**Product**
A pneumatic mini slide: a small air-driven table that carries a gripper or tool through a short, straight stroke.

**Who needs it and why**
- Machine builders fit it into pick-and-place heads, feeders and presses.
- They want one ready unit that bolts on, guides its own load and stops where it is set.

**Performance**
- Stroke 20 mm, adjustable at each end by at least 10 mm.
- Payload 2 kg, in any attitude.
- Rated thrust at 6 bar: 241 N out, 207 N back.
- Speed 0.8 m/s with up to 0.65 kg, 0.51 m/s with 2 kg.
- It absorbs 0.3 J of arriving energy at either end, with no outside damper.
- No play that can be felt at the table.

**Limits**
- At most 75 mm wide, 45 mm high and 95 mm long when retracted.
- At most 0.7 kg.

**Interfaces**
- Air: filtered, 1 to 10 bar, M5 connections, both on one side.
- Machine: M6 screws from below or M4 from above, at 20 mm pitch; 9 mm centring sleeves.
- Payload on the table: M4 on a 20 mm square, 5 mm centring sleeves.
- Payload on the front end: M4 at 20 mm, 7 mm centring sleeves.
- End positions are read by the customer's 4 mm round magnetic switches.

**Use and service**
- Indoors, dry, continuous cycling.
- Whatever wears at the ends of travel can be changed with the unit bolted down.

**Business**
- 2,000 a year.
- Middle of the market: cost matters, but not ahead of accuracy.
- We have CNC milling and turning, grinding, sawing and an assembly room. Suppliers provide extrusions, castings, mouldings, sheet parts, heat treatment, plating, bearings and seals.

# The design

**What the loads really are**

The 2 kg payload weighs only 20 N. The stops are the hard case. I estimate the moving parts at 0.28 kg, so the full payload at 0.51 m/s brings ½ × 2.28 × 0.51² = 0.30 J, and 0.65 kg at 0.8 m/s brings the same. The air keeps pushing while the load is being stopped, and the supply may be at 10 bar. Stops, guide and housing have to be sized for that.

**Getting the thrust under the table**

241 N at 6 bar needs 402 mm² of piston. One piston would be at least 22.6 mm across. Under the guide, whose seat lies 21.2 mm below the table's face, it needs 21.2 + 2 + 22.6 + 2 = 47.8 mm with 2 mm walls, and I have 45. Beside the guide it fits, but it then pushes about 27 mm off the guide's centre, which at 10 bar is 402 N × 27 mm = 11 N m of twist for the whole stroke.

Two 16 mm pistons, 28 mm apart, solve both. They give 2 × 201 mm² × 0.6 MPa = 241 N out and, with 6 mm rods, 207 N back. At 10 bar they push with 402 N. They lie below the rail's seat, to either side of it, in a slide 40 mm high, and leave the centre line free for the mounting screws.

Both rods push a yoke across the front, and the yoke carries the table. Two rods fixed rigidly to it would fight the guide over every error in their spacing. So each rod carries a collar whose 7 mm sleeve passes through an 8 mm hole in the yoke, with a nut locked against the sleeve's end. The yoke has 0.5 mm of freedom all round and 0.15 mm lengthwise, and only the guide leads the table.

The rods push 29.5 mm below the table's face, so they try to prise the yoke off about its top edge. With the two M4 screws 7 mm down, each takes 402 × 29 / 6.5 / 2 = 0.9 kN from the rods at 10 bar. At 3.2 mm down it would be 2.2 kN. The dowels go up there instead.

**Guiding without play**

A plain slide needs running clearance, which the customer would feel. A recirculating ball guide needs return channels outside its tracks, which would widen the carriage from 27.4 to about 36 mm and push the stops further off centre. At 20 mm of stroke the balls needn't recirculate. I buy a caged ball slide in hardened stainless steel, preloaded and closed: nine 3.5 mm balls in each row, rows 14.2 mm apart. The cage moves half as far as the table. At full stroke rail and carriage still overlap by 44 mm, enough for the 39.6 mm cage.

The rail's foot is 14.94 mm wide in a 15 mm seat, and the carriage 27.44 mm in a 27.5 mm channel. The walls so take the twist if the screws slip.

**Stopping 0.3 J in 1.8 mm**

The centre line is full of guide and mounting holes, so the stops sit 25 mm to each side. Each is an M10 x 1 stud locked by a long hexagon sleeve, with 12 mm of adjustment. The right stud sits in a lug of the housing and stops the return. The left one rides in the table and meets an abutment inside a pocket under it.

Metal on metal, yielding 0.1 mm, would peak at 2 × (0.3 J / 0.1 mm + 402 N) = 6.8 kN. A 5 mm pad at 13% strain yields 0.64 mm and still peaks near 1.7 kN. I use a polyurethane plug 14 mm long, of 74 Shore D, in a hardened steel cup. It yields 1.8 mm before the stud meets the cup's rim. As a linear spring it peaks at 2 × (0.3 J / 1.8 mm + 402 N) = 1,137 N, my design load.

On a stop 25 mm off centre that twists the guide with 28 N m, against a static rating of about 100 N m. The heights of stop and rods add up to 14 N m of pitch. The lug is 15.5 mm wide and 12 mm long, and the force acts 8.5 mm above its foot: 1,137 × 8.5 / (15.5 × 12² / 6) = 26 MPa. Its 2 mm fillet makes that about 42 MPa, against some 70 MPa of fatigue strength in 6063-T6.

**Making the two long pieces**

At 2,000 a year an extrusion die pays for itself sooner than a die-casting tool, and the metal is free of pores where the bores must hold air. Housing and table are both sawn from 6063 sections, milled and anodised. The housing's section has a rib on each side, and milling leaves only the lug and the abutment. Its bores are reamed and roller burnished for the seals. The yoke is milled from 6061 flat bar and hard anodised. Rods, pistons, glands, caps, collars, nuts, studs and cups are turned. Of the pieces made to my drawings, only the buffer is moulded.

**Air, seals and switches**

Both M5 ports are on the right. From each, a 3.2 mm duct runs through the near bore into the far one, so one fitting feeds both pistons. The rear port extends the slide. A plugged spare port in the rear face opens into the same duct. Piston seals and O-rings enter over a 20 degree cone that begins wider than they are, and a shallow undercut keeps the piston seals off the front duct's edges.

Screwed caps close the rear. At the front, a gland with bush, seal and O-ring is held by a disc and a circlip. It sits deep, because the rod's collar enters the bore by 2 mm when the slide is home. Each piston carries a ring magnet, and two round slots in the left side take the switches. There are no cables of our own.

**Assembly and service**

1. Plug the spare port, and press one cup and its buffer into the abutment.
2. Insert the pistons on their rods from the front, then glands, caps, discs and circlips.
3. Run the collars home with the rods drawn out.
4. Screw the closed guide into the housing, through windows in the carriage.
5. Press the other cup and its buffer into the table. Fit the table, then the yoke, the rod nuts, the studs and the sleeves.

To change a buffer, the rod nuts and the yoke come off, and the stud comes out. A 2 mm pin from the front pushes the old plug back through the stud's thread. The base stays bolted down.

**Check against the brief**

- Size: met, 66 x 40 x 85.5 mm retracted, over the lock sleeves, within 75 x 45 x 95 mm.
- Mass: met by estimate, 0.6 kg.
- Stroke and adjustment: met, 20 mm between first touches of the buffers, and 12 mm at each end. The buffers then yield about 0.3 mm under the thrust at 6 bar and 0.5 mm at 10 bar, so the end positions shift with the supply pressure. I have to ask the buyer whether that will do; if not, the studs must land on metal.
- Thrust: met, 241 N out and 207 N back. Seal friction takes about a tenth of that in use.
- Payload: to be tested with an overhanging load, once its permitted reach is worked out. The weight itself, 20 N, is small beside the 207 N of return thrust in any attitude.
- Speed: to be tested. 0.8 m/s needs 0.32 l/s of compressed air through M5 fittings.
- 0.3 J at each end: to be tested. At 10 bar the buffer must take 0.3 + 402 N × 1.8 mm = 1.02 J, and I estimate that it can take 1.2 J.
- Play at the table: to be tested on the preloaded guide.
- 1 to 10 bar: to be tested at the bottom. Lifting 2 kg on the return stroke at 1 bar leaves 34.5 − 22.4 = 12 N for friction. If the 21 N lost at 6 bar stays, it stalls, and needs seals with less squeeze.
- Air, machine, payload and sleeve interfaces: met, with both M5 ports on the right, M6 and M4 threads at 20 mm, and 9, 5 and 7 mm seats.
- Switches: the slots fit; switching points to be tested.
- Continuous cycling: life to be tested.
- Service: met, as above.
- Cost: not costed.

Some weak spots stay open. The low body leaves 0.8 mm of metal between the cap seats and the trough above them, and 0.4 mm at their very mouths. The front air duct passes 0.9 mm from the first M6 thread. Both walls have to be worked out for 10 bar, and the body raised or the duct moved if they fail. The table's M4 threads go right through, so a payload screw that reaches more than 11 mm in presses on the carriage; they must end blind. The guide is open, which suits a dry room but not swarf; the buyer must say if it needs a cover.

design.py (build123d, millimetres) builds the pieces and their assembly, and ends with product, the parts list, where each made piece names the folder of its shop programs. Its other words: bodies: what moves as one, the first standing still; joins: how the copies of a body hold; joints: a tree, each at 0 in the pose drawn; flexible: thin and springy; stops: copies that meet at the end of a range; couples: gears, screws, belts and cables; order: each copy with the way it comes from, and how far; show: about six seconds of the product at work; stands: false if it is held, hung or bolted down; mounted: what a wall, door or bench holds; planet: wheels on a carrier; carries: the load of its use; yearly: how many are made in a year; spec: the ratings, loads, sizes and flows of such a product; drives: what moves each axis; tools: tool points with their payload; tolerances: datums, sizes and fits that matter, by piece. Part 1 of 2:

FILE: design.py
"""Twin-piston pneumatic mini slide: bore 16, stroke 20, caged ball guide, two adjustable buffered stops.

 z runs from the yoke's face to the rear, y from the table's face to the base.
Long pieces have their origin in their own front face, round pieces on their axis."""
from math import cos, degrees, pi, radians, sin, sqrt, tan
from typing import NamedTuple

from build123d import *


class Drilling(NamedTuple):
    """A drilled, tapped or reamed hole. Depths count from its mouth, to the end of the full diameter."""
    d: float
    depth: float
    mouth: float = 0  # diameter of the 90 degree countersink
    thread: float = 0
    pitch: float = 0
    thread_depth: float = 0
    point: float = 140  # the drill's angle; 180 leaves a flat floor

    @property
    def cone(self):
        return self.d / 2 / tan(radians(self.point / 2)) if self.point < 180 else 0


def tapped(thread, pitch, thread_depth, depth, chamfer=0.2):
    return Drilling(round(thread - pitch, 2), depth, thread + 2 * chamfer, thread, pitch, thread_depth)


# Main sizes
WIDTH, HEIGHT = 66, 40
BORE, ROD_D, STROKE = 16, 6, 20
BORE_X, BORE_Y = 14, 29.5
GRID = 20  # pitch of the mounting holes
PRESSURE, MAX_PRESSURE = 6, 10  # bar
EDGE = 0.3  # broken edges and lead-ins
SIDES = (-1, 1)

# Yoke
YOKE_W, YOKE_T, YOKE_TOP, YOKE_BOTTOM = 65, 10, 0.5, 38.8
YOKE_CORNER, YOKE_EDGE = 0.8, 0.4
NUT_POCKET_W, NUT_POCKET_DEPTH = 18, 5.5
ROD_HOLE = Drilling(8, YOKE_T, 8.4)  # the collars' sleeves float in these
YOKE_THREAD = tapped(4, 0.7, YOKE_T, YOKE_T)
YOKE_THREAD_X, YOKE_THREAD_YS = 27.5, (7.5, 7.5 + GRID)
YOKE_RECESS = Drilling(7, 1.6, 7.4, point=180)  # 7 H7 for centring sleeves ZBH-7
YOKE_SCREW_X, YOKE_SCREW_Y, YOKE_SCREW_L = 13, 7, 12  # low, so that the rods can't prise the joint open
YOKE_SCREW_HOLE, YOKE_SCREW_SEAT = Drilling(4.5, YOKE_T), Drilling(8, 4.4, 8.4, point=180)  # ISO 4762 M4
DOWEL_X, DOWEL_Y, DOWEL_D, DOWEL_L = 7, 3.2, 3, 8  # ISO 2338
DOWEL_HOLE = Drilling(DOWEL_D, DOWEL_L / 2 + 1, DOWEL_D + 2 * EDGE)

# Housing; lengths count from its front face
HOUSING_Z, HOUSING_L = 12, 68
DECK_Y, LEDGE_Y = 17, 17.2  # where the ribs are milled away, and the extruded face beside them
TROUGH_X, TROUGH_Y = 16.5, 19.7
STEP_X, STEP_Y = 10, 20
SEAT_W, SEAT_Y = 15, 21.2  # the rail's seat
RIB_X, RIB_FOOT_R = 17.5, 2
LUG_TOP, LUG_CORNER, LUG_FRONT, LUG_REAR = 0.3, 0.8, 39.5, 51.5
ABUTMENT_X, ABUTMENT_TOP = 31, 2.5
ABUTMENT_BEVEL_W, ABUTMENT_BEVEL_L = 1.7, 1  # clears the corners of the table's pocket
BASE_CORNER = 0.4
SWITCH_X, SWITCH_YS, SWITCH_D, SWITCH_GAP = 30.4, (25.5, 33.5), 4.3, 3  # 4 mm round slots for magnetic switches
MOUNT_ZS = [9 + k * GRID for k in range(3)]
MOUNT_THREAD = tapped(6, 1, 11, HEIGHT - SEAT_Y)  # its core passes an M4 screw from the table's side
MOUNT_RECESS, MOUNT_OBLONG = Drilling(9, 2.1, 9.4, point=180), 1.5  # 9 H7 for centring sleeves ZBH-9
PORT = tapped(5, 0.8, 6, 7.5)  # M5 air port
FRONT_PORT_Y, FRONT_PORT_Z, REAR_PORT_Y, REAR_PORT_Z = 33.5, 14.5, 27, 61.5
CROSS_DUCT = Drilling(3.2, 42)  # through the near bore into the far one
SPARE_PORT, PLUG_L = tapped(5, 0.8, 5.6, 7), 4  # opens into the rear cross duct
FIXING_Y, FIXING_THREAD = 36.3, tapped(5, 0.8, 7.5, 9.5)  # blind
LEAD_ANGLE = 20  # of the lead-ins for the seals; each begins wider than its seal
GLAND_SEAT_D, GLAND_SEAT_Z = 17, 7  # its floor is the lead-in of the bore
UNDERCUT_D, UNDERCUT_Z, UNDERCUT_ANGLE = 17.8, 14.7, 14  # a shallow vee keeps the piston seal off the front duct's edges
CLIP_GROOVE_D, CLIP_GROOVE_W, CLIP_Z, CLIP_T = 17.8, 1.1, 4.3, 1  # DIN 472 17 x 1
CAP_SEAT_D, CAP_SEAT_MOUTH, CAP_SEAT_DEPTH = 18, 18.8, 9
CAP_THREAD, CAP_PITCH, CAP_THREAD_DEPTH = 17, 1, 16

# Table; lengths count from its front face
TABLE_Z, TABLE_L, TABLE_T, TABLE_CORNER = YOKE_T, 69, 16.3, 1
BAND_W, BAND_DEPTH = 13, 0.3
CHANNEL_W, CHANNEL_Y = 27.5, 11
RELIEF_W, RELIEF_Y = 12, 6.2
TONGUE_W, TONGUE_TOP_W, TONGUE_SLANT, SKIRT_Y = 31, 26.5, 15, 18.8
TONGUE_KNEE_Y = (TONGUE_W - TONGUE_TOP_W) / 2 / tan(radians(TONGUE_SLANT))
LEFT_SHOULDER, RIGHT_SHOULDER = HOUSING_Z + LUG_REAR - TABLE_Z, 38
ACCESS_ZS, ACCESS_HOLE = [HOUSING_Z + z - TABLE_Z for z in MOUNT_ZS], Drilling(10, RELIEF_Y - BAND_DEPTH, 10.5)
PAYLOAD_ZS, PAYLOAD_THREAD = (22, 22 + GRID), tapped(4, 0.7, CHANNEL_Y, CHANNEL_Y)
PAYLOAD_RECESS = Drilling(5, 1.3, 5.4, point=180)  # 5 H7 for centring sleeves ZBH-5
GUIDE_SCREW_X, GUIDE_SCREW_ZS, GUIDE_SCREW_L = 11.5, (16, 35, 57), 12
GUIDE_SCREW_HOLE, GUIDE_SCREW_SEAT = Drilling(2.9, CHANNEL_Y), Drilling(4.8, 3.2, 5.1, point=180)  # ISO 4762 M2.5
OPEN_SEAT_W = 4.4  # the rear seats break out of the tongue; their thin tips are milled off
YOKE_SCREW_THREAD = tapped(4, 0.7, 8, 10)
POCKET_PLAY, POCKET_R = 0.5, 2.2  # room for the abutment; the yoke closes its front

# Stops
STOP_X, STOP_Y = 25, 8.5
STOP_RANGE = 12  # by which each stop can shorten the stroke
STOP_THREAD = tapped(10, 1, LUG_REAR - LUG_FRONT + 1, LUG_REAR - LUG_FRONT + 1)
STUD_NOSE_D, STUD_NOSE_L, STUD_NOSE_EDGE = 8.7, 1.2, 0.1
STUD_L, STUD_CHAMFER = 32, 0.8
STUD_KEY, STUD_KEY_DEPTH, STUD_PILOT = 5, 5, Drilling(5.1, 5.8, 6)
SLEEVE_AF, SLEEVE_FACE, SLEEVE_L, SLEEVE_MOUTH, SLEEVE_TURNS = 13, 13.4, 22, 10.4, {-1: 34, 1: -3}
HEX_BEVEL = 30
BUFFER_D, BUFFER_HEIGHT, BUFFER_R = 7.2, 2.6, 0.5
BUFFER_L, BUFFER_DRAFT = 14, 0.5  # it stands on its cup's floor, and gives over its whole length
GRIP_D, GRIP_L, GRIP_LEAD, GRIP_ARC, GRIP_COUNT = 8, 1.5, 1, 10, 3  # narrow ribs hold it in the cup with about 30 N
CUP_D, CUP_T, CUP_BEVEL, CUP_BORE = 10, 0.8, 0.5, 7.8  # its rim is the metal stop behind the buffer, for overloads only
CUP_FLOOR, CUP_TIGHT = 1.5, 0.02  # it is pressed home onto the flat floor of its seat
BUFFER_TRAVEL = BUFFER_HEIGHT - CUP_T
CUP_L = CUP_FLOOR + BUFFER_L - BUFFER_TRAVEL
TABLE_CUP_SEAT = Drilling(CUP_D, CUP_L - CUP_T, CUP_D + 0.4, point=180)
ABUTMENT_CUP_SEAT = TABLE_CUP_SEAT._replace(depth=CUP_L)  # here the rim lies flush
PUSH_HOLE_D, CUP_HOLE_D = 3, 2.5  # with the yoke off, a 2 mm pin pushes a worn buffer out from the front
STUD_Z = TABLE_Z + RIGHT_SHOULDER + BUFFER_HEIGHT
ABUTMENT_REAR = STUD_Z - STROKE - BUFFER_TRAVEL - HOUSING_Z
OVERRUN = 2  # with a stud backed out, the pocket's rear wall meets the abutment so far past the stroke, as the yoke does the housing
POCKET_REAR = HOUSING_Z + ABUTMENT_REAR + STROKE + OVERRUN - TABLE_Z

# Guide: a caged ball slide, bought ground, preloaded and closed from a bearing maker, who drills it to order.
# Two rows of balls run in gothic arches. Its pieces have their origin on the plane of the tracks.
BALL_D, BALL_PITCH, BALL_COUNT = 3.5, 4.2, 9
TRACK_X, TRACK_Y = 7.1, 16.4
GUIDE_GAP = 1.2  # between rail and carriage
ARCH_R, CONTACT_ANGLE = 0.52 * BALL_D, 45
ARCH_SHIFT = (ARCH_R - BALL_D / 2) * cos(radians(CONTACT_ANGLE))  # each flank's centre lies so far past the ball's, across and up
ROOT_W, ROOT_REACH = 0.8, 2.1  # room for grease
SEAT_PLAY = 0.06  # the walls of seat and channel take the twist of the end stops
SEAT_TOLERANCE, GUIDE_TOLERANCE = 0.02, 0.01  # plus or minus, on the widths of seat and channel, and of rail foot and carriage
RAIL_Z, RAIL_L, RAIL_X = 13.5, 60, TRACK_X - GUIDE_GAP / 2
RAIL_TOP, RAIL_FOOT, RAIL_BOTTOM, RAIL_FOOT_W = -2.4, TROUGH_Y - TRACK_Y, SEAT_Y - TRACK_Y, SEAT_W - SEAT_PLAY
RAIL_SCREW_ZS, RAIL_SCREW_L = (19, 39, 57), 10  # from the housing's front
RAIL_SCREW_HOLE, RAIL_SCREW_SEAT = Drilling(3.4, RAIL_BOTTOM - RAIL_TOP), Drilling(6, 3.2, 6.3, point=180)  # ISO 4762 M3
RAIL_SCREW_THREAD = tapped(3, 0.5, 7, 8.5)
RAIL_PASSAGE = Drilling(7.5, RAIL_BOTTOM - RAIL_TOP, 8)  # for the head of an M4 mounting screw
CARRIAGE_W, CARRIAGE_L, CARRIAGE_X = CHANNEL_W - SEAT_PLAY, 65, TRACK_X + GUIDE_GAP / 2
CARRIAGE_BACK, CARRIAGE_WEB, CARRIAGE_TIP, CARRIAGE_R = CHANNEL_Y - TRACK_Y, -2.9, 2.7, 0.5  # behind the end plates
CARRIAGE_THREAD = tapped(2.5, 0.45, 5.2, 6.2, 0.1)
CARRIAGE_PASSAGE = Drilling(8, CARRIAGE_WEB - CARRIAGE_BACK, 8.4)  # over the mounting holes
CARRIAGE_WINDOW = Drilling(6.2, CARRIAGE_WEB - CARRIAGE_BACK)  # over the rail's screws
PLATE_T, PLATE_R, PLATE_W, PLATE_PLAY = 1.5, 0.8, 27, 0.3
PLATE_SCREW_X, PLATE_SCREW_Y, PLATE_SCREW_L = 10.7, 0.1, 5
RAIL_PLATE_SCREW_X, RAIL_PLATE_SCREW_Y = 4.2, 2
PLATE_HOLE, PLATE_THREAD = Drilling(2.4, PLATE_T, 4.5), tapped(2, 0.4, 4.2, 4.9, 0.1)._replace(point=118)  # ISO 10642 M2
CARRIAGE_Z = TABLE_Z + TABLE_L - PLATE_T - CARRIAGE_L
CARRIAGE_THREAD_PLACES = [(side * GUIDE_SCREW_X, TABLE_Z + z - CARRIAGE_Z) for side in SIDES for z in GUIDE_SCREW_ZS]
CAGE_L, CAGE_W, CAGE_T = 39.6, 5.2, 0.8  # it has 2.4 to spare at the solid stop
CAGE_RIB_W, CAGE_RIB_T, CAGE_POCKET_D = 2, 1.5, BALL_D + 0.1  # the rib's lips keep the balls
CAGE_NOSE_D, CAGE_NOSE_L = 3.1, 1  # centres the cage in the tracks, and meets the end plates
CAGE_Z = (RAIL_Z + CARRIAGE_Z + CARRIAGE_L) / 2
BALL_ZS = [(k - (BALL_COUNT - 1) / 2) * BALL_PITCH for k in range(BALL_COUNT)]

# Rods and their floating coupling. The collar is run home on the rod's shoulder, and the nut is locked against the collar's sleeve;
# the yoke lies free between them, so that only the guide leads the table.
COLLAR_AF, COLLAR_FACE, COLLAR_T, COLLAR_TURN = 13, 14, 4, 35
FLOAT_D, FLOAT_PLAY, NUT_MOUTH = 7, 0.15, 4.2
FLOAT_L = YOKE_T - NUT_POCKET_DEPTH + FLOAT_PLAY
NUT_D, NUT_T, NUT_SLOT_W, NUT_SLOT_DEPTH, NUT_TURNS = 15, 5, 2, 1.2, {-1: 40, 1: -30}
NUT_Z = YOKE_T - FLOAT_L - NUT_T
ROD_Z, ROD_PLAY = 1.6, 0.02  # the tip lies behind the floor of the nut's slot
ROD_THREAD, ROD_PITCH, ROD_RELIEF_D, ROD_RELIEF_W = 4, 0.7, 3, 1.2  # at both ends
ROD_SHOULDER = YOKE_T + COLLAR_T - ROD_Z
ROD_NECK_D, ROD_NECK_L, ROD_LEAD_L = 5, 1.1, 1  # the cone behind the neck leads the seal on
ROD_KEY, ROD_KEY_DEPTH, ROD_KEY_PILOT = 2, 2.2, Drilling(2.05, 2.8, 2.4)  # holds the rod while piston and collar go on
ROD_END, ROD_PILOT_D, ROD_L = 47, 3.97, 56

# Pistons; lengths count from the spigot's face
PISTON_D, PISTON_L = 15.8, 13
DISC_D, DISC_T, DISC_BORE = 15.5, 1.5, 4
MAGNET_D, MAGNET_BORE, MAGNET_T = 15, 8, 3
SPIGOT_D, SPIGOT_L = MAGNET_BORE - 0.1, MAGNET_T + 0.15
RING_D, RING_BORE, RING_W = BORE - 0.04, 13, 3
RING_SEAT_D, RING_SEAT_END = RING_BORE - 0.04, SPIGOT_L + RING_W + 0.1
SEAL_GROOVE_D, SEAL_GROOVE_Z, SEAL_GROOVE_W, SEAL_W, SEAL_SQUEEZE = 10, 7.5, 3, 2.4, 0.22
PISTON_THREAD = tapped(ROD_THREAD, ROD_PITCH, 8.8, 10.2)  # blind, so that no air passes it
PISTON_SLOT_W, PISTON_SLOT_DEPTH = 2, 1.2
PISTON_Z = ROD_Z + ROD_END + DISC_T

# Glands; lengths count from the outer face
CORD, CORD_GROOVE_DEPTH, CORD_GROOVE_W, SLIP = 1.5, 1.2, 2, 0.05  # O-rings, squeezed by a fifth
GLAND_DISC_D, GLAND_DISC_BORE, GLAND_DISC_T = 16.8, 8, 1
GLAND_Z = CLIP_Z + CLIP_T + GLAND_DISC_T  # in the housing
GLAND_L, GLAND_FLANGE, GLAND_GROOVE_Z, GLAND_BORE = 7.2, 0.8, 2.1, 6.5
ROD_SEAL_D, ROD_SEAL_L, ROD_SEAL_ROOM, LIP_SQUEEZE = 10, 3.2, 3.4, 0.2
GLAND_FLANGE_D = GLAND_DISC_D  # free in its seat: the spigot centres the gland, and its cone stops it in the lead-in
BUSH_D, BUSH_L, BUSH_TIGHT = 8, 3, 0.05  # shut in between a shoulder and the rod seal
BUSH_BORE = 6.1  # as delivered; pressed in, it closes to 6.05 (E10), and leaves the rod 0.07

# Rear caps; lengths count from the outer face
CAP_SUNK = 0.2
CAP_L, CAP_GROOVE_Z = 14.3, 1
CAP_KEY, CAP_KEY_DEPTH, CAP_PILOT, CAP_TURN = 8, 3.5, Drilling(8.1, 4, 9.6, point=180), 25
CAP_COLLAR_END, CAP_AIR_D, CAP_AIR_W = CAP_SEAT_DEPTH - CAP_SUNK, 13, 3.2
CAP_AIR_Z = HOUSING_L - CAP_SUNK - REAR_PORT_Z  # the air groove lies opposite the port
CAP_NECK_D, CAP_NECK_W, CAP_CROSS_D, CAP_DUCT = 15.6, 1.5, 2.5, Drilling(6, 7.9, 6.6)

# Bought fasteners
GUIDE_SCREW_HEAD, RAIL_SCREW_HEAD, YOKE_SCREW_HEAD = (4.5, 2), (5.5, 2.5), (7, 3)  # ISO 4762: diameter and key
PLATE_SCREW_HEAD, PLATE_SCREW_KEY, PLATE_SCREW_KEY_DEPTH = 2.24 * PLATE_THREAD.thread, 1.3, 0.9  # ISO 10642
PLUG_KEY, PLUG_KEY_DEPTH = 2.5, 1.6  # ISO 4026
TIP = 0.12  # chamfer at the end of a screw, in thread diameters
CLIP_BACK, CLIP_TIPS, CLIP_LUG, CLIP_EYE = 2.1, 1.1, 3.4, 1.7  # DIN 472
CLIP_GAP, CLIP_EYES_APART, CLIP_LUG_INSET = 50, 66, 0.2  # degrees, degrees, and from the groove's floor

# Faces that holes start from; the normal points out of the metal
FRONT, REAR, TOP, BASE, RIGHT = (0, 0, -1), (0, 0, 1), (0, -1, 0), (0, 1, 0), (1, 0, 0)


def cone_length(wide, narrow, angle=LEAD_ANGLE):
    """Of a cone between two diameters, at that angle to its axis."""
    return (wide - narrow) / 2 / tan(radians(angle))


def polygon(points, plane=Plane.XY):
    with BuildSketch(plane) as sketch:
        with BuildLine():
            Polyline(*points, close=True)
        make_face()
    return sketch.sketch


def both_sides(half):
    """The right half of an outline, followed by its mirror image."""
    return [*half, *((-x, y) for x, y in reversed(half))]


def turned(profile, mode=Mode.ADD):
    """Revolves (diameter, z) corners about Z."""
    return revolve(polygon([(d / 2, z) for d, z in profile], Plane.XZ), Axis.Z, mode=mode)


def drill(hole, points, normal, through=False):
    """Cuts a Drilling at each point of the face with that normal."""
    wide = hole.thread or hole.d
    profile = [(0, 0), (hole.mouth, 0), (wide, (wide - hole.mouth) / 2)] if hole.mouth else [(0, 0), (wide, 0)]
    if 0 < hole.thread_depth < hole.depth:
        profile += [(wide, -hole.thread_depth), (hole.d, -hole.thread_depth), (hole.d, -hole.depth)]
    else:
        profile += [(wide, -hole.depth)]
    cutter = turned([*profile, (0, -hole.depth - (0 if through else hole.cone))], Mode.PRIVATE)
    with Locations(*(Plane(point, z_dir=normal).location for point in points)):
        add(cutter, mode=Mode.SUBTRACT)


def hex_socket(across_flats, z, depth):
    """A key socket from the face at z; a negative depth goes down."""
    with BuildSketch(Plane.XY.offset(z)) as sketch:
        RegularPolygon(across_flats / 2, 6, major_radius=False)
    extrude(sketch.sketch, amount=depth, mode=Mode.SUBTRACT)


def ring(outer, inner, length):
    with BuildPart() as part:
        with BuildSketch():
            Circle(outer / 2)
            Circle(inner / 2, mode=Mode.SUBTRACT)
        extrude(amount=length)
    return part.part


def housing_outline(stock=0):
    """The extruded section: the lug's rib on the right, the abutment's on the left; stock on the base, in the trough and in the rail's seat."""
    side, seat = WIDTH / 2, SEAT_W / 2 - stock
    trough = [(RIB_X, LEDGE_Y), (TROUGH_X, LEDGE_Y), (TROUGH_X, TROUGH_Y - stock), (STEP_X, TROUGH_Y - stock),
              (STEP_X, STEP_Y - stock), (seat, STEP_Y - stock), (seat, SEAT_Y - stock)]
    return [(side - BASE_CORNER - stock, HEIGHT + stock), (side, HEIGHT - BASE_CORNER),
            (side, LUG_TOP + LUG_CORNER), (side - LUG_CORNER, LUG_TOP), (RIB_X + LUG_CORNER, LUG_TOP), (RIB_X, LUG_TOP + LUG_CORNER),
            *both_sides(trough), (-RIB_X, ABUTMENT_TOP), (-ABUTMENT_X, ABUTMENT_TOP), (-ABUTMENT_X, LEDGE_Y), (-side, LEDGE_Y),
            (-side, HEIGHT - BASE_CORNER), (BASE_CORNER + stock - side, HEIGHT + stock)]


def abutment_face():
    """Its (x, z) corners, from the outer side inward."""
    return [(-ABUTMENT_X, ABUTMENT_REAR - ABUTMENT_BEVEL_L), (ABUTMENT_BEVEL_W - ABUTMENT_X, ABUTMENT_REAR),
            (-ABUTMENT_BEVEL_W - RIB_X, ABUTMENT_REAR), (-RIB_X, ABUTMENT_REAR - ABUTMENT_BEVEL_L)]


def make_housing():
    bores = [(side * BORE_X, BORE_Y, 0) for side in SIDES]
    with BuildPart() as housing:
        with BuildSketch():
            add(polygon(housing_outline()))
            with Locations(*((-SWITCH_X, y) for y in SWITCH_YS)):
                Circle(SWITCH_D / 2, mode=Mode.SUBTRACT)
                Rectangle(SWITCH_D, SWITCH_GAP, align=(Align.MAX, Align.CENTER), mode=Mode.SUBTRACT)
        extrude(amount=HOUSING_L)
        # Of each rib only the lug or the abutment stays
        with BuildSketch(Plane.YZ.offset(TROUGH_X)):
            with Locations((0, LUG_FRONT - HOUSING_L / 2), (0, LUG_REAR + HOUSING_L / 2)):
                RectangleRounded(2 * DECK_Y, HOUSING_L, RIB_FOOT_R)
        extrude(amount=WIDTH / 2, mode=Mode.SUBTRACT)
        extrude(polygon([*abutment_face(), (-RIB_X, HOUSING_L), (-ABUTMENT_X, HOUSING_L)], Plane.XZ), amount=DECK_Y, dir=BASE,
                mode=Mode.SUBTRACT)
        # Cylinder bores: gland seat, circlip groove, lead-in, undercut, barrel, cap thread, cap seat
        cap_seat, cap_thread = HOUSING_L - CAP_SEAT_DEPTH, HOUSING_L - CAP_THREAD_DEPTH
        clip_end, mouth, ramp = CLIP_Z + CLIP_GROOVE_W, GLAND_SEAT_D + 2 * EDGE, cone_length(UNDERCUT_D, BORE, UNDERCUT_ANGLE)
        barrel = turned([(0, 0), (mouth, 0), (GLAND_SEAT_D, cone_length(mouth, GLAND_SEAT_D)),
                         (GLAND_SEAT_D, CLIP_Z), (CLIP_GROOVE_D, CLIP_Z), (CLIP_GROOVE_D, clip_end), (GLAND_SEAT_D, clip_end),
                         (GLAND_SEAT_D, GLAND_SEAT_Z), (BORE, GLAND_SEAT_Z + cone_length(GLAND_SEAT_D, BORE)),
                         (BORE, UNDERCUT_Z - ramp), (UNDERCUT_D, UNDERCUT_Z), (BORE, UNDERCUT_Z + ramp),
                         (BORE, cap_thread), (CAP_THREAD, cap_thread), (CAP_THREAD, cap_seat), (CAP_SEAT_D, cap_seat),
                         (CAP_SEAT_D, HOUSING_L - cone_length(CAP_SEAT_MOUTH, CAP_SEAT_D)), (CAP_SEAT_MOUTH, HOUSING_L),
                         (0, HOUSING_L)], Mode.PRIVATE)
        with Locations(*bores):
            add(barrel, mode=Mode.SUBTRACT)
        # Air
        ports = [(WIDTH / 2, FRONT_PORT_Y, FRONT_PORT_Z), (WIDTH / 2, REAR_PORT_Y, REAR_PORT_Z)]
        drill(PORT, ports, RIGHT)
        drill(CROSS_DUCT, ports, RIGHT)
        drill(SPARE_PORT, [(0, REAR_PORT_Y, HOUSING_L)], REAR)
        # Mounting
        drill(FIXING_THREAD, [(0, FIXING_Y, HOUSING_L)], REAR)
        drill(MOUNT_THREAD, [(0, HEIGHT, z) for z in MOUNT_ZS], BASE, through=True)
        drill(MOUNT_RECESS, [(0, HEIGHT, MOUNT_ZS[0])], BASE)
        lead = (MOUNT_RECESS.mouth - MOUNT_RECESS.d) / 2
        with BuildSketch(Plane((0, HEIGHT, MOUNT_ZS[1]), x_dir=REAR, z_dir=TOP)) as oblong:
            SlotCenterToCenter(MOUNT_OBLONG, MOUNT_RECESS.d)
        extrude(oblong.sketch, amount=MOUNT_RECESS.depth, mode=Mode.SUBTRACT)
        base = housing.faces().filter_by(Plane.XZ).sort_by(Axis.Y)[-1]
        chamfer(base.inner_wires().sort_by(Axis.Z)[1].edges(), lead)
        # Guide and stops
        drill(RAIL_SCREW_THREAD, [(0, SEAT_Y, z) for z in RAIL_SCREW_ZS], TOP)
        drill(STOP_THREAD._replace(depth=LUG_REAR - LUG_FRONT), [(STOP_X, STOP_Y, LUG_REAR)], REAR, through=True)
        drill(ABUTMENT_CUP_SEAT, [(-STOP_X, STOP_Y, ABUTMENT_REAR)], REAR)
        drill(Drilling(PUSH_HOLE_D, ABUTMENT_REAR), [(-STOP_X, STOP_Y, 0)], FRONT, through=True)
    return housing.part


def table_outline(stock=0):
    """The extruded section, with stock on the face and in the carriage's channel."""
    side, channel = WIDTH / 2, CHANNEL_W / 2 - stock
    return both_sides([(BAND_W / 2, BAND_DEPTH), (BAND_W / 2, -stock), (side - TABLE_CORNER - stock, -stock),
                       (side, TABLE_CORNER), (side, TABLE_T),
                       (TONGUE_W / 2, TABLE_T), (TONGUE_W / 2, SKIRT_Y), (channel, SKIRT_Y), (channel, CHANNEL_Y + stock),
                       (RELIEF_W / 2, CHANNEL_Y + stock), (RELIEF_W / 2, RELIEF_Y)])


def make_table():
    with BuildPart() as table:
        extrude(polygon(table_outline()), amount=TABLE_L, dir=REAR)
        # Shoulders beside the tongue
        for side, shoulder in ((-1, LEFT_SHOULDER), (1, RIGHT_SHOULDER)):
            notch = [(TONGUE_TOP_W / 2, 0), (TONGUE_W / 2, TONGUE_KNEE_Y), (TONGUE_W / 2, SKIRT_Y), (WIDTH / 2, SKIRT_Y), (WIDTH / 2, 0)]
            extrude(polygon([(side * x, y) for x, y in notch], Plane.XY.offset(shoulder)), amount=TABLE_L - shoulder,
                    dir=REAR, mode=Mode.SUBTRACT)
        # Pocket over the housing's abutment
        with BuildSketch(Plane.XZ.offset(POCKET_PLAY - ABUTMENT_TOP)):
            with Locations((-(ABUTMENT_X + RIB_X) / 2, 0)):
                RectangleRounded(ABUTMENT_X - RIB_X + 2 * POCKET_PLAY, 2 * POCKET_REAR, POCKET_R)
        extrude(amount=-TABLE_T, mode=Mode.SUBTRACT)
        # Payload face
        drill(ACCESS_HOLE, [(0, BAND_DEPTH, z) for z in ACCESS_ZS], TOP, through=True)
        drill(PAYLOAD_RECESS, [(0, BAND_DEPTH, z) for z in PAYLOAD_ZS], TOP)
        drill(PAYLOAD_THREAD, [(side * GRID / 2, 0, z) for side in SIDES for z in PAYLOAD_ZS], TOP, through=True)
        screws = [(side * GUIDE_SCREW_X, 0, z) for side in SIDES for z in GUIDE_SCREW_ZS]
        drill(GUIDE_SCREW_HOLE, screws, TOP, through=True)
        drill(GUIDE_SCREW_SEAT, screws, TOP)
        with BuildSketch(Plane.XZ):
            with Locations(*((side * (GUIDE_SCREW_X + OPEN_SEAT_W / 2), GUIDE_SCREW_ZS[-1]) for side in SIDES)):
                Rectangle(OPEN_SEAT_W, OPEN_SEAT_W)
        extrude(amount=-GUIDE_SCREW_SEAT.depth, mode=Mode.SUBTRACT)
        # Yoke and stops
        drill(YOKE_SCREW_THREAD, [(side * YOKE_SCREW_X, YOKE_SCREW_Y, 0) for side in SIDES], FRONT)
        drill(DOWEL_HOLE, [(side * DOWEL_X, DOWEL_Y, 0) for side in SIDES], FRONT)
        drill(STOP_THREAD, [(-STOP_X, STOP_Y, LEFT_SHOULDER)], REAR, through=True)
        drill(TABLE_CUP_SEAT, [(STOP_X, STOP_Y, RIGHT_SHOULDER)], REAR)
        drill(Drilling(PUSH_HOLE_D, RIGHT_SHOULDER), [(STOP_X, STOP_Y, 0)], FRONT, through=True)
    return table.part


def yoke_outline():
    side = YOKE_W / 2
    return both_sides([(side - YOKE_CORNER, YOKE_TOP), (side, YOKE_TOP + YOKE_CORNER), (side, YOKE_BOTTOM)])


def make_yoke():
    with BuildPart() as yoke:
        extrude(polygon(yoke_outline()), amount=YOKE_T, dir=REAR)
        chamfer(yoke.faces().sort_by(Axis.Z)[0].edges(), YOKE_EDGE)
        # Pockets for the rod nuts, open toward the base
        with BuildSketch():
            with Locations(*((side * BORE_X, BORE_Y) for side in SIDES)):
                Circle(NUT_POCKET_W / 2)
                Rectangle(NUT_POCKET_W, NUT_POCKET_W, align=(Align.CENTER, Align.MIN))
        extrude(amount=NUT_POCKET_DEPTH, mode=Mode.SUBTRACT)
        drill(ROD_HOLE, [(side * BORE_X, BORE_Y, YOKE_T) for side in SIDES], REAR, through=True)
        # Payload face
        drill(YOKE_THREAD, [(x, y, 0) for x in (-YOKE_THREAD_X, 0, YOKE_THREAD_X) for y in YOKE_THREAD_YS], FRONT, through=True)
        drill(YOKE_RECESS, [(0, y, 0) for y in YOKE_THREAD_YS], FRONT)
        # Joint with the table
        screws = [(side * YOKE_SCREW_X, YOKE_SCREW_Y, 0) for side in SIDES]
        drill(YOKE_SCREW_HOLE, screws, FRONT, through=True)
        drill(YOKE_SCREW_SEAT, screws, FRONT)
        drill(DOWEL_HOLE, [(side * DOWEL_X, DOWEL_Y, YOKE_T) for side in SIDES], REAR)
    return yoke.part


def make_piston_rod():
    d, pilot_end, tip = ROD_D - ROD_PLAY, ROD_END + DISC_T, (ROD_THREAD - ROD_RELIEF_D) / 2
    relief, neck_end, stub = ROD_SHOULDER - ROD_RELIEF_W, ROD_SHOULDER + ROD_NECK_L, pilot_end + ROD_RELIEF_W
    with BuildPart() as rod:
        turned([(0, 0), (ROD_RELIEF_D, 0), (ROD_THREAD, tip), (ROD_THREAD, relief), (ROD_RELIEF_D, relief), (ROD_RELIEF_D, ROD_SHOULDER),
                (ROD_NECK_D, ROD_SHOULDER), (ROD_NECK_D, neck_end), (d, neck_end + ROD_LEAD_L), (d, ROD_END),
                (ROD_PILOT_D, ROD_END), (ROD_PILOT_D, pilot_end), (ROD_RELIEF_D, pilot_end), (ROD_RELIEF_D, stub),
                (ROD_THREAD, stub), (ROD_THREAD, ROD_L - tip), (ROD_RELIEF_D, ROD_L), (0, ROD_L)])
        drill(ROD_KEY_PILOT, [(0, 0, 0)], FRONT)
        hex_socket(ROD_KEY, 0, ROD_KEY_DEPTH)
    return rod.part


def make_piston():
    groove_end = SEAL_GROOVE_Z + SEAL_GROOVE_W
    with BuildPart() as piston:
        turned([(0, 0), (SPIGOT_D - 2 * EDGE, 0), (SPIGOT_D, EDGE), (SPIGOT_D, SPIGOT_L),
                (RING_SEAT_D - 2 * EDGE, SPIGOT_L), (RING_SEAT_D, SPIGOT_L + EDGE), (RING_SEAT_D, RING_SEAT_END), (PISTON_D, RING_SEAT_END),
                (PISTON_D, SEAL_GROOVE_Z), (SEAL_GROOVE_D, SEAL_GROOVE_Z), (SEAL_GROOVE_D, groove_end), (PISTON_D, groove_end),
                (PISTON_D, PISTON_L - 2 * EDGE), (PISTON_D - 4 * EDGE, PISTON_L), (0, PISTON_L)])
        drill(PISTON_THREAD, [(0, 0, 0)], FRONT)
        with BuildSketch(Plane.XY.offset(PISTON_L)):
            Rectangle(BORE, PISTON_SLOT_W)
        extrude(amount=-PISTON_SLOT_DEPTH, mode=Mode.SUBTRACT)
    return piston.part


def make_piston_disc():
    with BuildPart() as disc:
        turned([(DISC_BORE, 0), (DISC_D - 2 * EDGE, 0), (DISC_D, EDGE), (DISC_D, DISC_T), (DISC_BORE, DISC_T)])
        drill(Drilling(DISC_BORE, DISC_T, DISC_BORE + EDGE), [(0, 0, 0)], FRONT, through=True)
    return disc.part


def make_gland():
    flange, spigot, root = GLAND_FLANGE_D, BORE - SLIP, BORE - 2 * CORD_GROOVE_DEPTH
    groove_end, bush_end = GLAND_GROOVE_Z + CORD_GROOVE_W, ROD_SEAL_ROOM + BUSH_L
    with BuildPart() as gland:
        turned([(0, 0), (flange - 2 * EDGE, 0), (flange, EDGE), (flange, GLAND_FLANGE),
                (spigot, GLAND_FLANGE + cone_length(flange, spigot)), (spigot, GLAND_GROOVE_Z), (root, GLAND_GROOVE_Z), (root, groove_end),
                (spigot, groove_end), (spigot, GLAND_L - 2 * EDGE), (spigot - 4 * EDGE, GLAND_L), (0, GLAND_L)])
        turned([(0, 0), (ROD_SEAL_D + 2 * EDGE, 0), (ROD_SEAL_D, EDGE), (ROD_SEAL_D, ROD_SEAL_ROOM), (BUSH_D + 2 * EDGE, ROD_SEAL_ROOM),
                (BUSH_D, ROD_SEAL_ROOM + EDGE), (BUSH_D, bush_end), (GLAND_BORE, bush_end), (GLAND_BORE, GLAND_L), (0, GLAND_L)],
               Mode.SUBTRACT)
    return gland.part


def make_gland_disc():
    return ring(GLAND_DISC_D, GLAND_DISC_BORE, GLAND_DISC_T)


def make_rear_cap():
    head, root = CAP_SEAT_D - SLIP, CAP_SEAT_D - 2 * CORD_GROOVE_DEPTH
    groove_end, neck_end = CAP_GROOVE_Z + CORD_GROOVE_W, CAP_COLLAR_END + CAP_NECK_W
    air, air_end = CAP_AIR_Z - CAP_AIR_W / 2, CAP_AIR_Z + CAP_AIR_W / 2
    with BuildPart() as cap:
        turned([(0, 0), (head - 2 * EDGE, 0), (head, EDGE), (head, CAP_GROOVE_Z), (root, CAP_GROOVE_Z),
                (root, groove_end), (head, groove_end),
                (head, air), (CAP_AIR_D, air), (CAP_AIR_D, air_end), (head, air_end), (head, CAP_COLLAR_END),
                (CAP_NECK_D, CAP_COLLAR_END), (CAP_NECK_D, neck_end), (CAP_THREAD, neck_end),
                (CAP_THREAD, CAP_L - (CAP_THREAD - CAP_NECK_D) / 2), (CAP_NECK_D, CAP_L), (0, CAP_L)])
        drill(CAP_PILOT, [(0, 0, 0)], FRONT)
        hex_socket(CAP_KEY, 0, CAP_KEY_DEPTH)
        # The air passes from the groove through the cap to the piston
        drill(CAP_DUCT, [(0, 0, CAP_L)], REAR)
        drill(Drilling(CAP_CROSS_D, CAP_SEAT_D), [(CAP_SEAT_D / 2, 0, CAP_AIR_Z)], RIGHT, through=True)
    return cap.part


def hex_body(across_flats, face, length):
    """A length of hexagon bar, bevelled at both ends."""
    wide = 2 * across_flats
    rise = (wide - face) / 2 * tan(radians(HEX_BEVEL))
    with BuildSketch() as sketch:
        RegularPolygon(across_flats / 2, 6, major_radius=False)
    extrude(sketch.sketch, amount=length)
    turned([(face, 0), (wide, rise), (wide, 0)], Mode.SUBTRACT)
    turned([(face, length), (wide, length), (wide, length - rise)], Mode.SUBTRACT)


def nut_thread(d, mouth, start, end):
    """A through thread, countersunk at both ends."""
    sink = (mouth - d) / 2
    turned([(0, start), (mouth, start), (d, start + sink), (d, end - sink), (mouth, end), (0, end)], Mode.SUBTRACT)


def make_rod_collar():
    with BuildPart() as collar:
        hex_body(COLLAR_AF, COLLAR_FACE, COLLAR_T)
        turned([(0, 0), (FLOAT_D, 0), (FLOAT_D, EDGE - FLOAT_L), (FLOAT_D - 2 * EDGE, -FLOAT_L), (0, -FLOAT_L)])
        nut_thread(ROD_THREAD, NUT_MOUTH, -FLOAT_L, COLLAR_T)
    return collar.part


def make_lock_sleeve():
    with BuildPart() as sleeve:
        hex_body(SLEEVE_AF, SLEEVE_FACE, SLEEVE_L)
        nut_thread(STOP_THREAD.thread, SLEEVE_MOUTH, 0, SLEEVE_L)
    return sleeve.part


def make_rod_nut():
    with BuildPart() as nut:
        turned([(0, 0), (NUT_D - 2 * EDGE, 0), (NUT_D, EDGE), (NUT_D, NUT_T - EDGE), (NUT_D - 2 * EDGE, NUT_T), (0, NUT_T)])
        nut_thread(ROD_THREAD, NUT_MOUTH, 0, NUT_T)
        with BuildSketch():
            Rectangle(NUT_POCKET_W, NUT_SLOT_W)
        extrude(amount=NUT_SLOT_DEPTH, mode=Mode.SUBTRACT)
    return nut.part


def make_stop_stud():
    d = STOP_THREAD.thread
    with BuildPart() as stud:
        turned([(0, 0), (STUD_NOSE_D - 2 * STUD_NOSE_EDGE, 0), (STUD_NOSE_D, STUD_NOSE_EDGE), (STUD_NOSE_D, STUD_NOSE_L),
                (d, STUD_NOSE_L + (d - STUD_NOSE_D) / 2), (d, STUD_L - STUD_CHAMFER), (d - 2 * STUD_CHAMFER, STUD_L), (0, STUD_L)])
        drill(STUD_PILOT, [(0, 0, STUD_L)], REAR)
        hex_socket(STUD_KEY, STUD_L, -STUD_KEY_DEPTH)
    return stud.part


def make_buffer_cup():
    """Its origin lies on the rim."""
    d = CUP_D + CUP_TIGHT
    with BuildPart() as cup:
        turned([(0, -CUP_L), (d - 2 * EDGE, -CUP_L), (d, cone_length(d, d - 2 * EDGE) - CUP_L), (d, -CUP_BEVEL), (d - 2 * CUP_BEVEL, 0), (0, 0)])
        drill(Drilling(CUP_BORE, CUP_L - CUP_FLOOR, point=180), [(0, 0, 0)], REAR)
        drill(Drilling(CUP_HOLE_D, CUP_L), [(0, 0, 0)], REAR, through=True)
    return cup.part


def make_buffer():
    """Its origin lies in its middle; it fits either way round."""
    half, grip = BUFFER_L / 2, GRIP_L / 2
    with BuildPart() as buffer:
        turned([(0, -half), (BUFFER_D, -half), (BUFFER_D + BUFFER_L * tan(radians(BUFFER_DRAFT)), 0), (BUFFER_D, half), (0, half)])
        ends = buffer.faces().filter_by(Plane.XY)
        fillet(ends.edges(), BUFFER_R)
        section = [(BUFFER_D / 2, -grip - GRIP_LEAD), (GRIP_D / 2, -grip), (GRIP_D / 2, grip), (BUFFER_D / 2, grip + GRIP_LEAD)]
        rib = revolve(polygon(section, Plane.XZ), Axis.Z, GRIP_ARC, mode=Mode.PRIVATE)
        with PolarLocations(0, GRIP_COUNT, start_angle=GRIP_ARC):
            add(rib)
    return buffer.part


# Bought pieces
def cut_tracks(way, length):
    """Cuts both gothic arches, with their roots; way is -1 into the rail and 1 into the carriage."""
    with BuildSketch() as arches:
        with Locations((TRACK_X - way * ARCH_SHIFT, ARCH_SHIFT)):
            Circle(ARCH_R)
        with Locations((TRACK_X - way * ARCH_SHIFT, -ARCH_SHIFT)):
            Circle(ARCH_R, mode=Mode.INTERSECT)
        with Locations((TRACK_X, 0)):
            Rectangle(2 * ROOT_REACH, ROOT_W)
        mirror(about=Plane.YZ)
    extrude(arches.sketch, amount=length, dir=REAR, mode=Mode.SUBTRACT)


def make_rail():
    foot, shift = RAIL_FOOT_W / 2, HOUSING_Z - RAIL_Z
    with BuildPart() as rail:
        outline = [(RAIL_X - EDGE, RAIL_TOP), (RAIL_X, RAIL_TOP + EDGE), (RAIL_X, RAIL_FOOT), (foot, RAIL_FOOT),
                   (foot, RAIL_BOTTOM - EDGE), (foot - EDGE, RAIL_BOTTOM)]
        extrude(polygon(both_sides(outline)), amount=RAIL_L, dir=REAR)
        cut_tracks(-1, RAIL_L)
        drill(RAIL_PASSAGE, [(0, RAIL_TOP, z + shift) for z in MOUNT_ZS], TOP, through=True)
        screws = [(0, RAIL_TOP, z + shift) for z in RAIL_SCREW_ZS]
        drill(RAIL_SCREW_HOLE, screws, TOP, through=True)
        drill(RAIL_SCREW_SEAT, screws, TOP)
        for z, normal in ((0, FRONT), (RAIL_L, REAR)):
            drill(PLATE_THREAD, [(side * RAIL_PLATE_SCREW_X, RAIL_PLATE_SCREW_Y, z) for side in SIDES], normal)
    return rail.part


def make_carriage():
    half, shift = CARRIAGE_W / 2, HOUSING_Z - CARRIAGE_Z
    with BuildPart() as carriage:
        outline = [(half - EDGE, CARRIAGE_BACK), (half, CARRIAGE_BACK + EDGE), (half, CARRIAGE_TIP), (CARRIAGE_X, CARRIAGE_TIP),
                   (CARRIAGE_X, CARRIAGE_WEB)]
        extrude(polygon(both_sides(outline)), amount=CARRIAGE_L, dir=REAR)
        fillet(carriage.edges().filter_by(Axis.Z).filter_by_position(Axis.Y, CARRIAGE_WEB - EDGE, CARRIAGE_WEB + EDGE), CARRIAGE_R)
        cut_tracks(1, CARRIAGE_L)
        drill(CARRIAGE_PASSAGE, [(0, CARRIAGE_BACK, z + shift) for z in MOUNT_ZS], TOP, through=True)
        drill(CARRIAGE_WINDOW, [(0, CARRIAGE_BACK, z + shift) for z in RAIL_SCREW_ZS], TOP, through=True)
        drill(CARRIAGE_THREAD, [(x, CARRIAGE_BACK, z) for x, z in CARRIAGE_THREAD_PLACES], TOP)
        for z, normal in ((0, FRONT), (CARRIAGE_L, REAR)):
            drill(PLATE_THREAD, [(side * PLATE_SCREW_X, PLATE_SCREW_Y, z) for side in SIDES], normal)
    return carriage.part


def carriage_plate_outline():
    return both_sides([(PLATE_W / 2, CARRIAGE_BACK + PLATE_PLAY), (PLATE_W / 2, CARRIAGE_TIP), (CARRIAGE_X, CARRIAGE_TIP),
                       (CARRIAGE_X, CARRIAGE_WEB)])


def rail_plate_outline():
    return both_sides([(TRACK_X, RAIL_TOP + PLATE_PLAY), (TRACK_X, RAIL_BOTTOM - PLATE_PLAY)])


def end_plate(outline, screw_x, screw_y):
    with BuildPart() as plate:
        with BuildSketch() as sketch:
            add(polygon(outline))
            fillet(sketch.vertices(), PLATE_R)
        extrude(amount=PLATE_T, dir=REAR)
        drill(PLATE_HOLE, [(side * screw_x, screw_y, PLATE_T) for side in SIDES], REAR, through=True)
    return plate.part


def make_carriage_plate():
    return end_plate(carriage_plate_outline(), PLATE_SCREW_X, PLATE_SCREW_Y)


def make_rail_plate():
    return end_plate(rail_plate_outline(), RAIL_PLATE_SCREW_X, RAIL_PLATE_SCREW_Y)


def make_cage():
    """It lies along Z, about the line of its balls."""
    with BuildPart() as cage:
        Box(CAGE_T, CAGE_W, CAGE_L)
        Box(CAGE_RIB_T, CAGE_RIB_W, CAGE_L)
        with Locations(*((0, 0, side * (CAGE_L - CAGE_NOSE_L) / 2) for side in SIDES)):
            Cylinder(CAGE_NOSE_D / 2, CAGE_NOSE_L)
        with Locations(*((0, 0, z) for z in BALL_ZS)):
            Sphere(CAGE_POCKET_D / 2, rotation=(0, 90, 0), mode=Mode.SUBTRACT)
    return cage.part


def cap_screw(d, length, head, key):
    """ISO 4762."""
    with BuildPart() as screw:
        turned([(0, -length), (d - 2 * TIP * d, -length), (d, TIP * d - length), (d, 0), (head, 0), (head, 0.9 * d),
                (head - 0.2 * d, d), (0, d)])
        hex_socket(key, d, -0.55 * d)
    return screw.part


def make_guide_screw():
    return cap_screw(CARRIAGE_THREAD.thread, GUIDE_SCREW_L, *GUIDE_SCREW_HEAD)


def make_rail_screw():
    return cap_screw(RAIL_SCREW_THREAD.thread, RAIL_SCREW_L, *RAIL_SCREW_HEAD)


def make_yoke_screw():
    return cap_screw(YOKE_SCREW_THREAD.thread, YOKE_SCREW_L, *YOKE_SCREW_HEAD)


def make_plate_screw():
    d = PLATE_THREAD.thread
    with BuildPart() as screw:
        turned([(0, -PLATE_SCREW_L), (d - 2 * TIP * d, -PLATE_SCREW_L), (d, TIP * d - PLATE_SCREW_L),
                (d, (d - PLATE_SCREW_HEAD) / 2), (PLATE_SCREW_HEAD, 0), (0, 0)])
        hex_socket(PLATE_SCREW_KEY, 0, -PLATE_SCREW_KEY_DEPTH)
    return screw.part


def make_port_plug():
    d = PORT.thread
    with BuildPart() as plug:
        turned([(0, -PLUG_L), (d - 2 * TIP * d, -PLUG_L), (d, TIP * d - PLUG_L), (d, 0), (0, 0)])
        hex_socket(PLUG_KEY, 0, -PLUG_KEY_DEPTH)
    return plug.part


def make_dowel():
    with BuildPart() as dowel:
        Cylinder(DOWEL_D / 2, DOWEL_L, align=(Align.CENTER, Align.CENTER, Align.MIN))
        chamfer(dowel.edges().filter_by(GeomType.CIRCLE), EDGE)
    return dowel.part


def make_ball():
    with BuildPart() as ball:
        Sphere(BALL_D / 2)
    return ball.part


def o_ring(bore):
    """An O-ring stretched onto its groove inside that bore; it is drawn round, and so shares its squeeze with the walls."""
    with BuildPart() as seal:
        Torus((bore - CORD_GROOVE_DEPTH) / 2, CORD / 2)
    return seal.part


def make_cap_o_ring():
    return o_ring(CAP_SEAT_D)


def make_gland_o_ring():
    return o_ring(BORE)


def make_piston_seal():
    """Double-acting, with a figure-of-eight section."""
    lobes = (SEAL_GROOVE_D / 2 - SEAL_SQUEEZE + SEAL_W / 2, BORE / 2 + SEAL_SQUEEZE - SEAL_W / 2)
    with BuildPart() as seal:
        with BuildSketch(Plane.XZ):
            with Locations(*((r, 0) for r in lobes)):
                Circle(SEAL_W / 2)
        revolve(axis=Axis.Z)
    return seal.part

def make_rod_seal():
    """A wiper lip at the front, and two sealing lips toward the air."""
    lip, back, middle = ROD_D - 2 * LIP_SQUEEZE, ROD_SEAL_D + 2 * LIP_SQUEEZE, (ROD_D + ROD_SEAL_D) / 2
    with BuildPart() as seal:
        turned([(lip, 0), (ROD_SEAL_D, 0), (ROD_SEAL_D, ROD_SEAL_L / 2), (back, ROD_SEAL_L - EDGE), (ROD_SEAL_D - 1, ROD_SEAL_L),
                (middle, ROD_SEAL_L / 2), (ROD_D + 1, ROD_SEAL_L), (lip, ROD_SEAL_L - EDGE), (ROD_D + EDGE, ROD_SEAL_L / 3)])
    return seal.part


def make_rod_bush():
    return ring(BUSH_D + BUSH_TIGHT, BUSH_BORE, BUSH_L)


def make_guide_ring():
    return ring(RING_D, RING_BORE, RING_W)


def make_magnet():
    return ring(MAGNET_D, MAGNET_BORE, MAGNET_T)


def make_circlip():
    """DIN 472, as it sits in its groove."""
    outer, half_gap = CLIP_GROOVE_D / 2, radians(CLIP_GAP / 2)
    opening = [(0, 0), *((2 * outer * cos(half_gap), side * 2 * outer * sin(half_gap)) for side in SIDES)]
    with BuildPart() as clip:
        with BuildSketch():
            Circle(outer)
            with Locations(((CLIP_BACK - CLIP_TIPS) / 2, 0)):
                Circle(outer - (CLIP_BACK + CLIP_TIPS) / 2, mode=Mode.SUBTRACT)
            add(polygon(opening), mode=Mode.SUBTRACT)
            with PolarLocations(outer - CLIP_LUG / 2 - CLIP_LUG_INSET, 2, -CLIP_EYES_APART / 2, 2 * CLIP_EYES_APART):
                Circle(CLIP_LUG / 2)
                Circle(CLIP_EYE / 2, mode=Mode.SUBTRACT)
        extrude(amount=CLIP_T)
    return clip.part


def on_bores(z, turn=(0, 0, 0)):
    return [Location((side * BORE_X, BORE_Y, z), turn) for side in SIDES]


def on_guide(front, length):
    """The outward-facing places at both ends of the rail or the carriage."""
    return [Location((0, TRACK_Y, front), (0, 180, 0)), Location((0, TRACK_Y, front + length))]


if __name__ == "__main__":
    housing, table, yoke, rail, carriage, cage = make_housing(), make_table(), make_yoke(), make_rail(), make_carriage(), make_cage()
    carriage_plate, rail_plate, plate_screw, ball = make_carriage_plate(), make_rail_plate(), make_plate_screw(), make_ball()
    rod, piston, piston_disc = make_piston_rod(), make_piston(), make_piston_disc()
    magnet, guide_ring, piston_seal = make_magnet(), make_guide_ring(), make_piston_seal()
    gland, gland_disc, bush = make_gland(), make_gland_disc(), make_rod_bush()
    rod_seal, gland_o_ring, circlip = make_rod_seal(), make_gland_o_ring(), make_circlip()
    cap, cap_o_ring, plug, collar, nut = make_rear_cap(), make_cap_o_ring(), make_port_plug(), make_rod_collar(), make_rod_nut()
    stud, sleeve, cup, buffer = make_stop_stud(), make_lock_sleeve(), make_buffer_cup(), make_buffer()
    guide_screw, rail_screw, yoke_screw, dowel = make_guide_screw(), make_rail_screw(), make_yoke_screw(), make_dowel()

    gland_z, cap_z = HOUSING_Z + GLAND_Z, HOUSING_Z + HOUSING_L - CAP_SUNK
    carriage_ends, rail_ends = on_guide(CARRIAGE_Z, CARRIAGE_L), on_guide(RAIL_Z, RAIL_L)
    cups = [Location((-STOP_X, STOP_Y, HOUSING_Z + ABUTMENT_REAR)), Location((STOP_X, STOP_Y, TABLE_Z + RIGHT_SHOULDER + CUP_T))]
    from_top, from_front = (90, 0, 0), (180, 0, 0)
    plate_screws = [end * Location((side * x, y, PLATE_T))
                    for ends, x, y in ((carriage_ends, PLATE_SCREW_X, PLATE_SCREW_Y), (rail_ends, RAIL_PLATE_SCREW_X, RAIL_PLATE_SCREW_Y))
                    for end in ends for side in SIDES]
    rail_screws = [(0, TRACK_Y + RAIL_TOP + RAIL_SCREW_SEAT.depth, HOUSING_Z + z) for z in RAIL_SCREW_ZS]
    guide_screws = [(side * GUIDE_SCREW_X, GUIDE_SCREW_SEAT.depth, TABLE_Z + z) for side in SIDES for z in GUIDE_SCREW_ZS]
    yoke_screws = [(side * YOKE_SCREW_X, YOKE_SCREW_Y, YOKE_SCREW_SEAT.depth) for side in SIDES]

    assembly = Compound(children=[
        Location((0, 0, HOUSING_Z)) * housing,  # Housing-1
        Location((0, 0, TABLE_Z)) * table,  # Table-1
        Location((0, 0, 0)) * yoke,  # Yoke-1
        Location((0, TRACK_Y, RAIL_Z)) * rail,  # Rail-1
        Location((0, TRACK_Y, CARRIAGE_Z)) * carriage,  # Carriage-1
        *[Location((side * TRACK_X, TRACK_Y, CAGE_Z)) * cage for side in SIDES],  # Cage
        *[Location((side * TRACK_X, TRACK_Y, CAGE_Z + z)) * ball for side in SIDES for z in BALL_ZS],  # Ball
        *[end * carriage_plate for end in carriage_ends],  # Carriage plate
        *[end * rail_plate for end in rail_ends],  # Rail plate
        *[place * plate_screw for place in plate_screws],  # Plate screw
        *[Location(point, from_top) * rail_screw for point in rail_screws],  # Rail screw
        *[Location(point, from_top) * guide_screw for point in guide_screws],  # Guide screw
        *[Location(point, from_front) * yoke_screw for point in yoke_screws],  # Yoke screw
        *[Location((side * DOWEL_X, DOWEL_Y, TABLE_Z - DOWEL_L / 2)) * dowel for side in SIDES],  # Dowel
        *[place * rod for place in on_bores(ROD_Z)],  # Piston rod
        *[place * piston for place in on_bores(PISTON_Z)],  # Piston
        *[place * piston_disc for place in on_bores(PISTON_Z - DISC_T)],  # Piston disc
        *[place * magnet for place in on_bores(PISTON_Z)],  # Magnet
        *[place * guide_ring for place in on_bores(PISTON_Z + RING_SEAT_END - RING_W)],  # Guide ring
        *[place * piston_seal for place in on_bores(PISTON_Z + SEAL_GROOVE_Z + SEAL_GROOVE_W / 2)],  # Piston seal
        *[place * gland for place in on_bores(gland_z)],  # Gland
        *[place * bush for place in on_bores(gland_z + ROD_SEAL_ROOM)],  # Rod bush
        *[place * rod_seal for place in on_bores(gland_z)],  # Rod seal
        *[place * gland_o_ring for place in on_bores(gland_z + GLAND_GROOVE_Z + CORD_GROOVE_W / 2)],  # Gland O-ring
        *[place * gland_disc for place in on_bores(gland_z - GLAND_DISC_T)],  # Gland disc
        *[place * circlip for place in on_bores(HOUSING_Z + CLIP_Z, (0, 0, 90))],  # Circlip
        *[place * cap for place in on_bores(cap_z, (180, 0, CAP_TURN))],  # Rear cap
        *[place * cap_o_ring for place in on_bores(cap_z - CAP_GROOVE_Z - CORD_GROOVE_W / 2)],  # Cap O-ring
        Location((0, REAR_PORT_Y, HOUSING_Z + HOUSING_L - EDGE)) * plug,  # Port plug-1
        *[place * collar for place in on_bores(YOKE_T, (0, 0, COLLAR_TURN))],  # Rod collar
        *[Location((side * BORE_X, BORE_Y, NUT_Z), (0, 0, NUT_TURNS[side])) * nut for side in SIDES],  # Rod nut
        *[Location((side * STOP_X, STOP_Y, STUD_Z)) * stud for side in SIDES],  # Stop stud
        *[Location((side * STOP_X, STOP_Y, HOUSING_Z + LUG_REAR), (0, 0, SLEEVE_TURNS[side])) * sleeve for side in SIDES],  # Lock sleeve
        *[place * cup for place in cups],  # Buffer cup
        *[place * Location((0, 0, BUFFER_TRAVEL - BUFFER_L / 2)) * buffer for place in cups],  # Buffer
    ])


def copies(name, first, last):
    return [f"{name}-{k}" for k in range(first, last + 1)]


def pair(*names):
    return [copy for name in names for copy in copies(name, 1, 2)]


def thread(male, d, pitch, start, end, x=0, y=0):
    return {"male": male, "d": d, "pitch": pitch, "from": [x, y, start], "to": [x, y, end]}


def made(folder, material, finish, *threads):
    return {"folder": folder, "material": material, "finish": finish, **({"threads": list(threads)} if threads else {})}


def guide_part(material, finish, grams, **more):
    return {"bought": GUIDE, "material": material, "finish": finish, "grams": grams, **more}


def seat_walls(width, y, length):
    """The two walls that take the rail's foot or the carriage between them."""
    return {"features": [{"at": [side * width / 2, y, length / 2], "place": SEAT_TOLERANCE} for side in SIDES]}


def put(names, way=None, travel=0):
    step = {"put": [names] if isinstance(names, str) else names}
    return {**step, "from": list(way), "travel": travel} if way else step


def stop_joints(name, side, carrier, seat, copy, room):
    """A stop stud in its carrier, and the sleeve that locks it; the sleeve is run back first."""
    turns, at = STOP_RANGE / STOP_THREAD.pitch * 360, [side * STOP_X, STOP_Y, HOUSING_Z + LUG_REAR]
    screw = {"type": "screw", "at": at, "pitch": STOP_THREAD.pitch, "holds_by": [f"Lock sleeve-{copy}", seat]}
    return [{"name": f"{name} stop", "on": carrier, "moves": f"{name} stud", "axis": FRONT, "range": [0, turns],
             "after": {f"{name} lock": turns + 90, **room}, **screw},
            {"name": f"{name} lock", "on": f"{name} stud", "moves": f"{name} sleeve", "axis": REAR, "range": [0, turns + 90], **screw}]


PROFILE, BAR, FREE_CUTTING, SHEET = "aluminium 6063-T6", "aluminium 6061-T6", "free-cutting steel 11SMnPb30", "stainless steel 304"
ROD_STEEL, CUP_STEEL, BUFFER_RUBBER = "stainless steel 303", "stainless steel 420", "TPU"  # the buffers are 74 Shore D
STUD_STEEL, GUIDE_STEEL = "alloy steel 42CrMo4", "stainless steel 420"  # the studs' bar is sold tempered to 30 HRC
THRUST_OUT = round(2 * pi / 4 * BORE ** 2 * PRESSURE / 10)
THRUST_BACK = round(2 * pi / 4 * (BORE ** 2 - ROD_D ** 2) * PRESSURE / 10)
USABLE = 0.9  # the seals' friction takes a tenth of the thrust
MAX_THRUST = round(THRUST_OUT * MAX_PRESSURE / PRESSURE)

# Payload and speed are limited together by the energy of the arrival: 800 mm/s with up to 0.65 kg, 510 mm/s with the full 2 kg.
PAYLOAD_KG, SLIDE_KG, MAX_SPEED, IMPACT_JOULES = 2, 0.28, 800, 0.3
LADEN_SPEED = round(1000 * sqrt(2 * IMPACT_JOULES / (PAYLOAD_KG + SLIDE_KG)), -1)
# A buffer takes 1.2 J down to its cup's rim, at 13 % strain and 23 MPa. The rated blow and the pistons' work
# press it in by 1.1 (770 N) at 6 bar and by 1.5 (890 N) at 10 bar. Stops and guide are sized for the higher peak of a linear spring.
IMPACT = round(2 * (1000 * IMPACT_JOULES / BUFFER_TRAVEL + MAX_THRUST))
# The guide's static rating in yaw and pitch is 3.6 times the twist of that peak on an off-centre stop.
BALL_RATING = 94.64 * BALL_D ** 2  # N on one contact, ISO 14728-2
GUIDE_MOMENT = round(2 * cos(radians(CONTACT_ANGLE)) * BALL_RATING * sum(z * z for z in BALL_ZS) / BALL_ZS[-1] / 1000, -1)
GUIDE = (f"caged ball slide {PLATE_W} x {CARRIAGE_L}, stainless, 58 HRC, light preload, widths ground to +-{GUIDE_TOLERANCE}, "
         f"static moment {GUIDE_MOMENT:.0f} N m")
GUIDE_COPIES = ["Rail-1", "Carriage-1", *pair("Cage", "Carriage plate", "Rail plate"), *copies("Ball", 1, 2 * BALL_COUNT),
                *copies("Plate screw", 1, 8)]
PORT_MOUTH_X = WIDTH / 2 - 1

# Supply: filtered air at 1 to 10 bar from an outside 5/2 valve; the rear port extends, the front port retracts. There are no electrics.
product = {
    "name": "Pneumatic mini slide, twin 16 mm pistons, 20 mm stroke",
    "yearly": 2000,
    "pieces": {
        "Housing": made("housing", PROFILE, "anodised aluminium",
                        thread(False, STOP_THREAD.thread, STOP_THREAD.pitch, LUG_REAR, LUG_FRONT, STOP_X, STOP_Y),
                        *(thread(False, CAP_THREAD, CAP_PITCH, HOUSING_L - CAP_SEAT_DEPTH, HOUSING_L - CAP_THREAD_DEPTH,
                                 side * BORE_X, BORE_Y) for side in SIDES)),
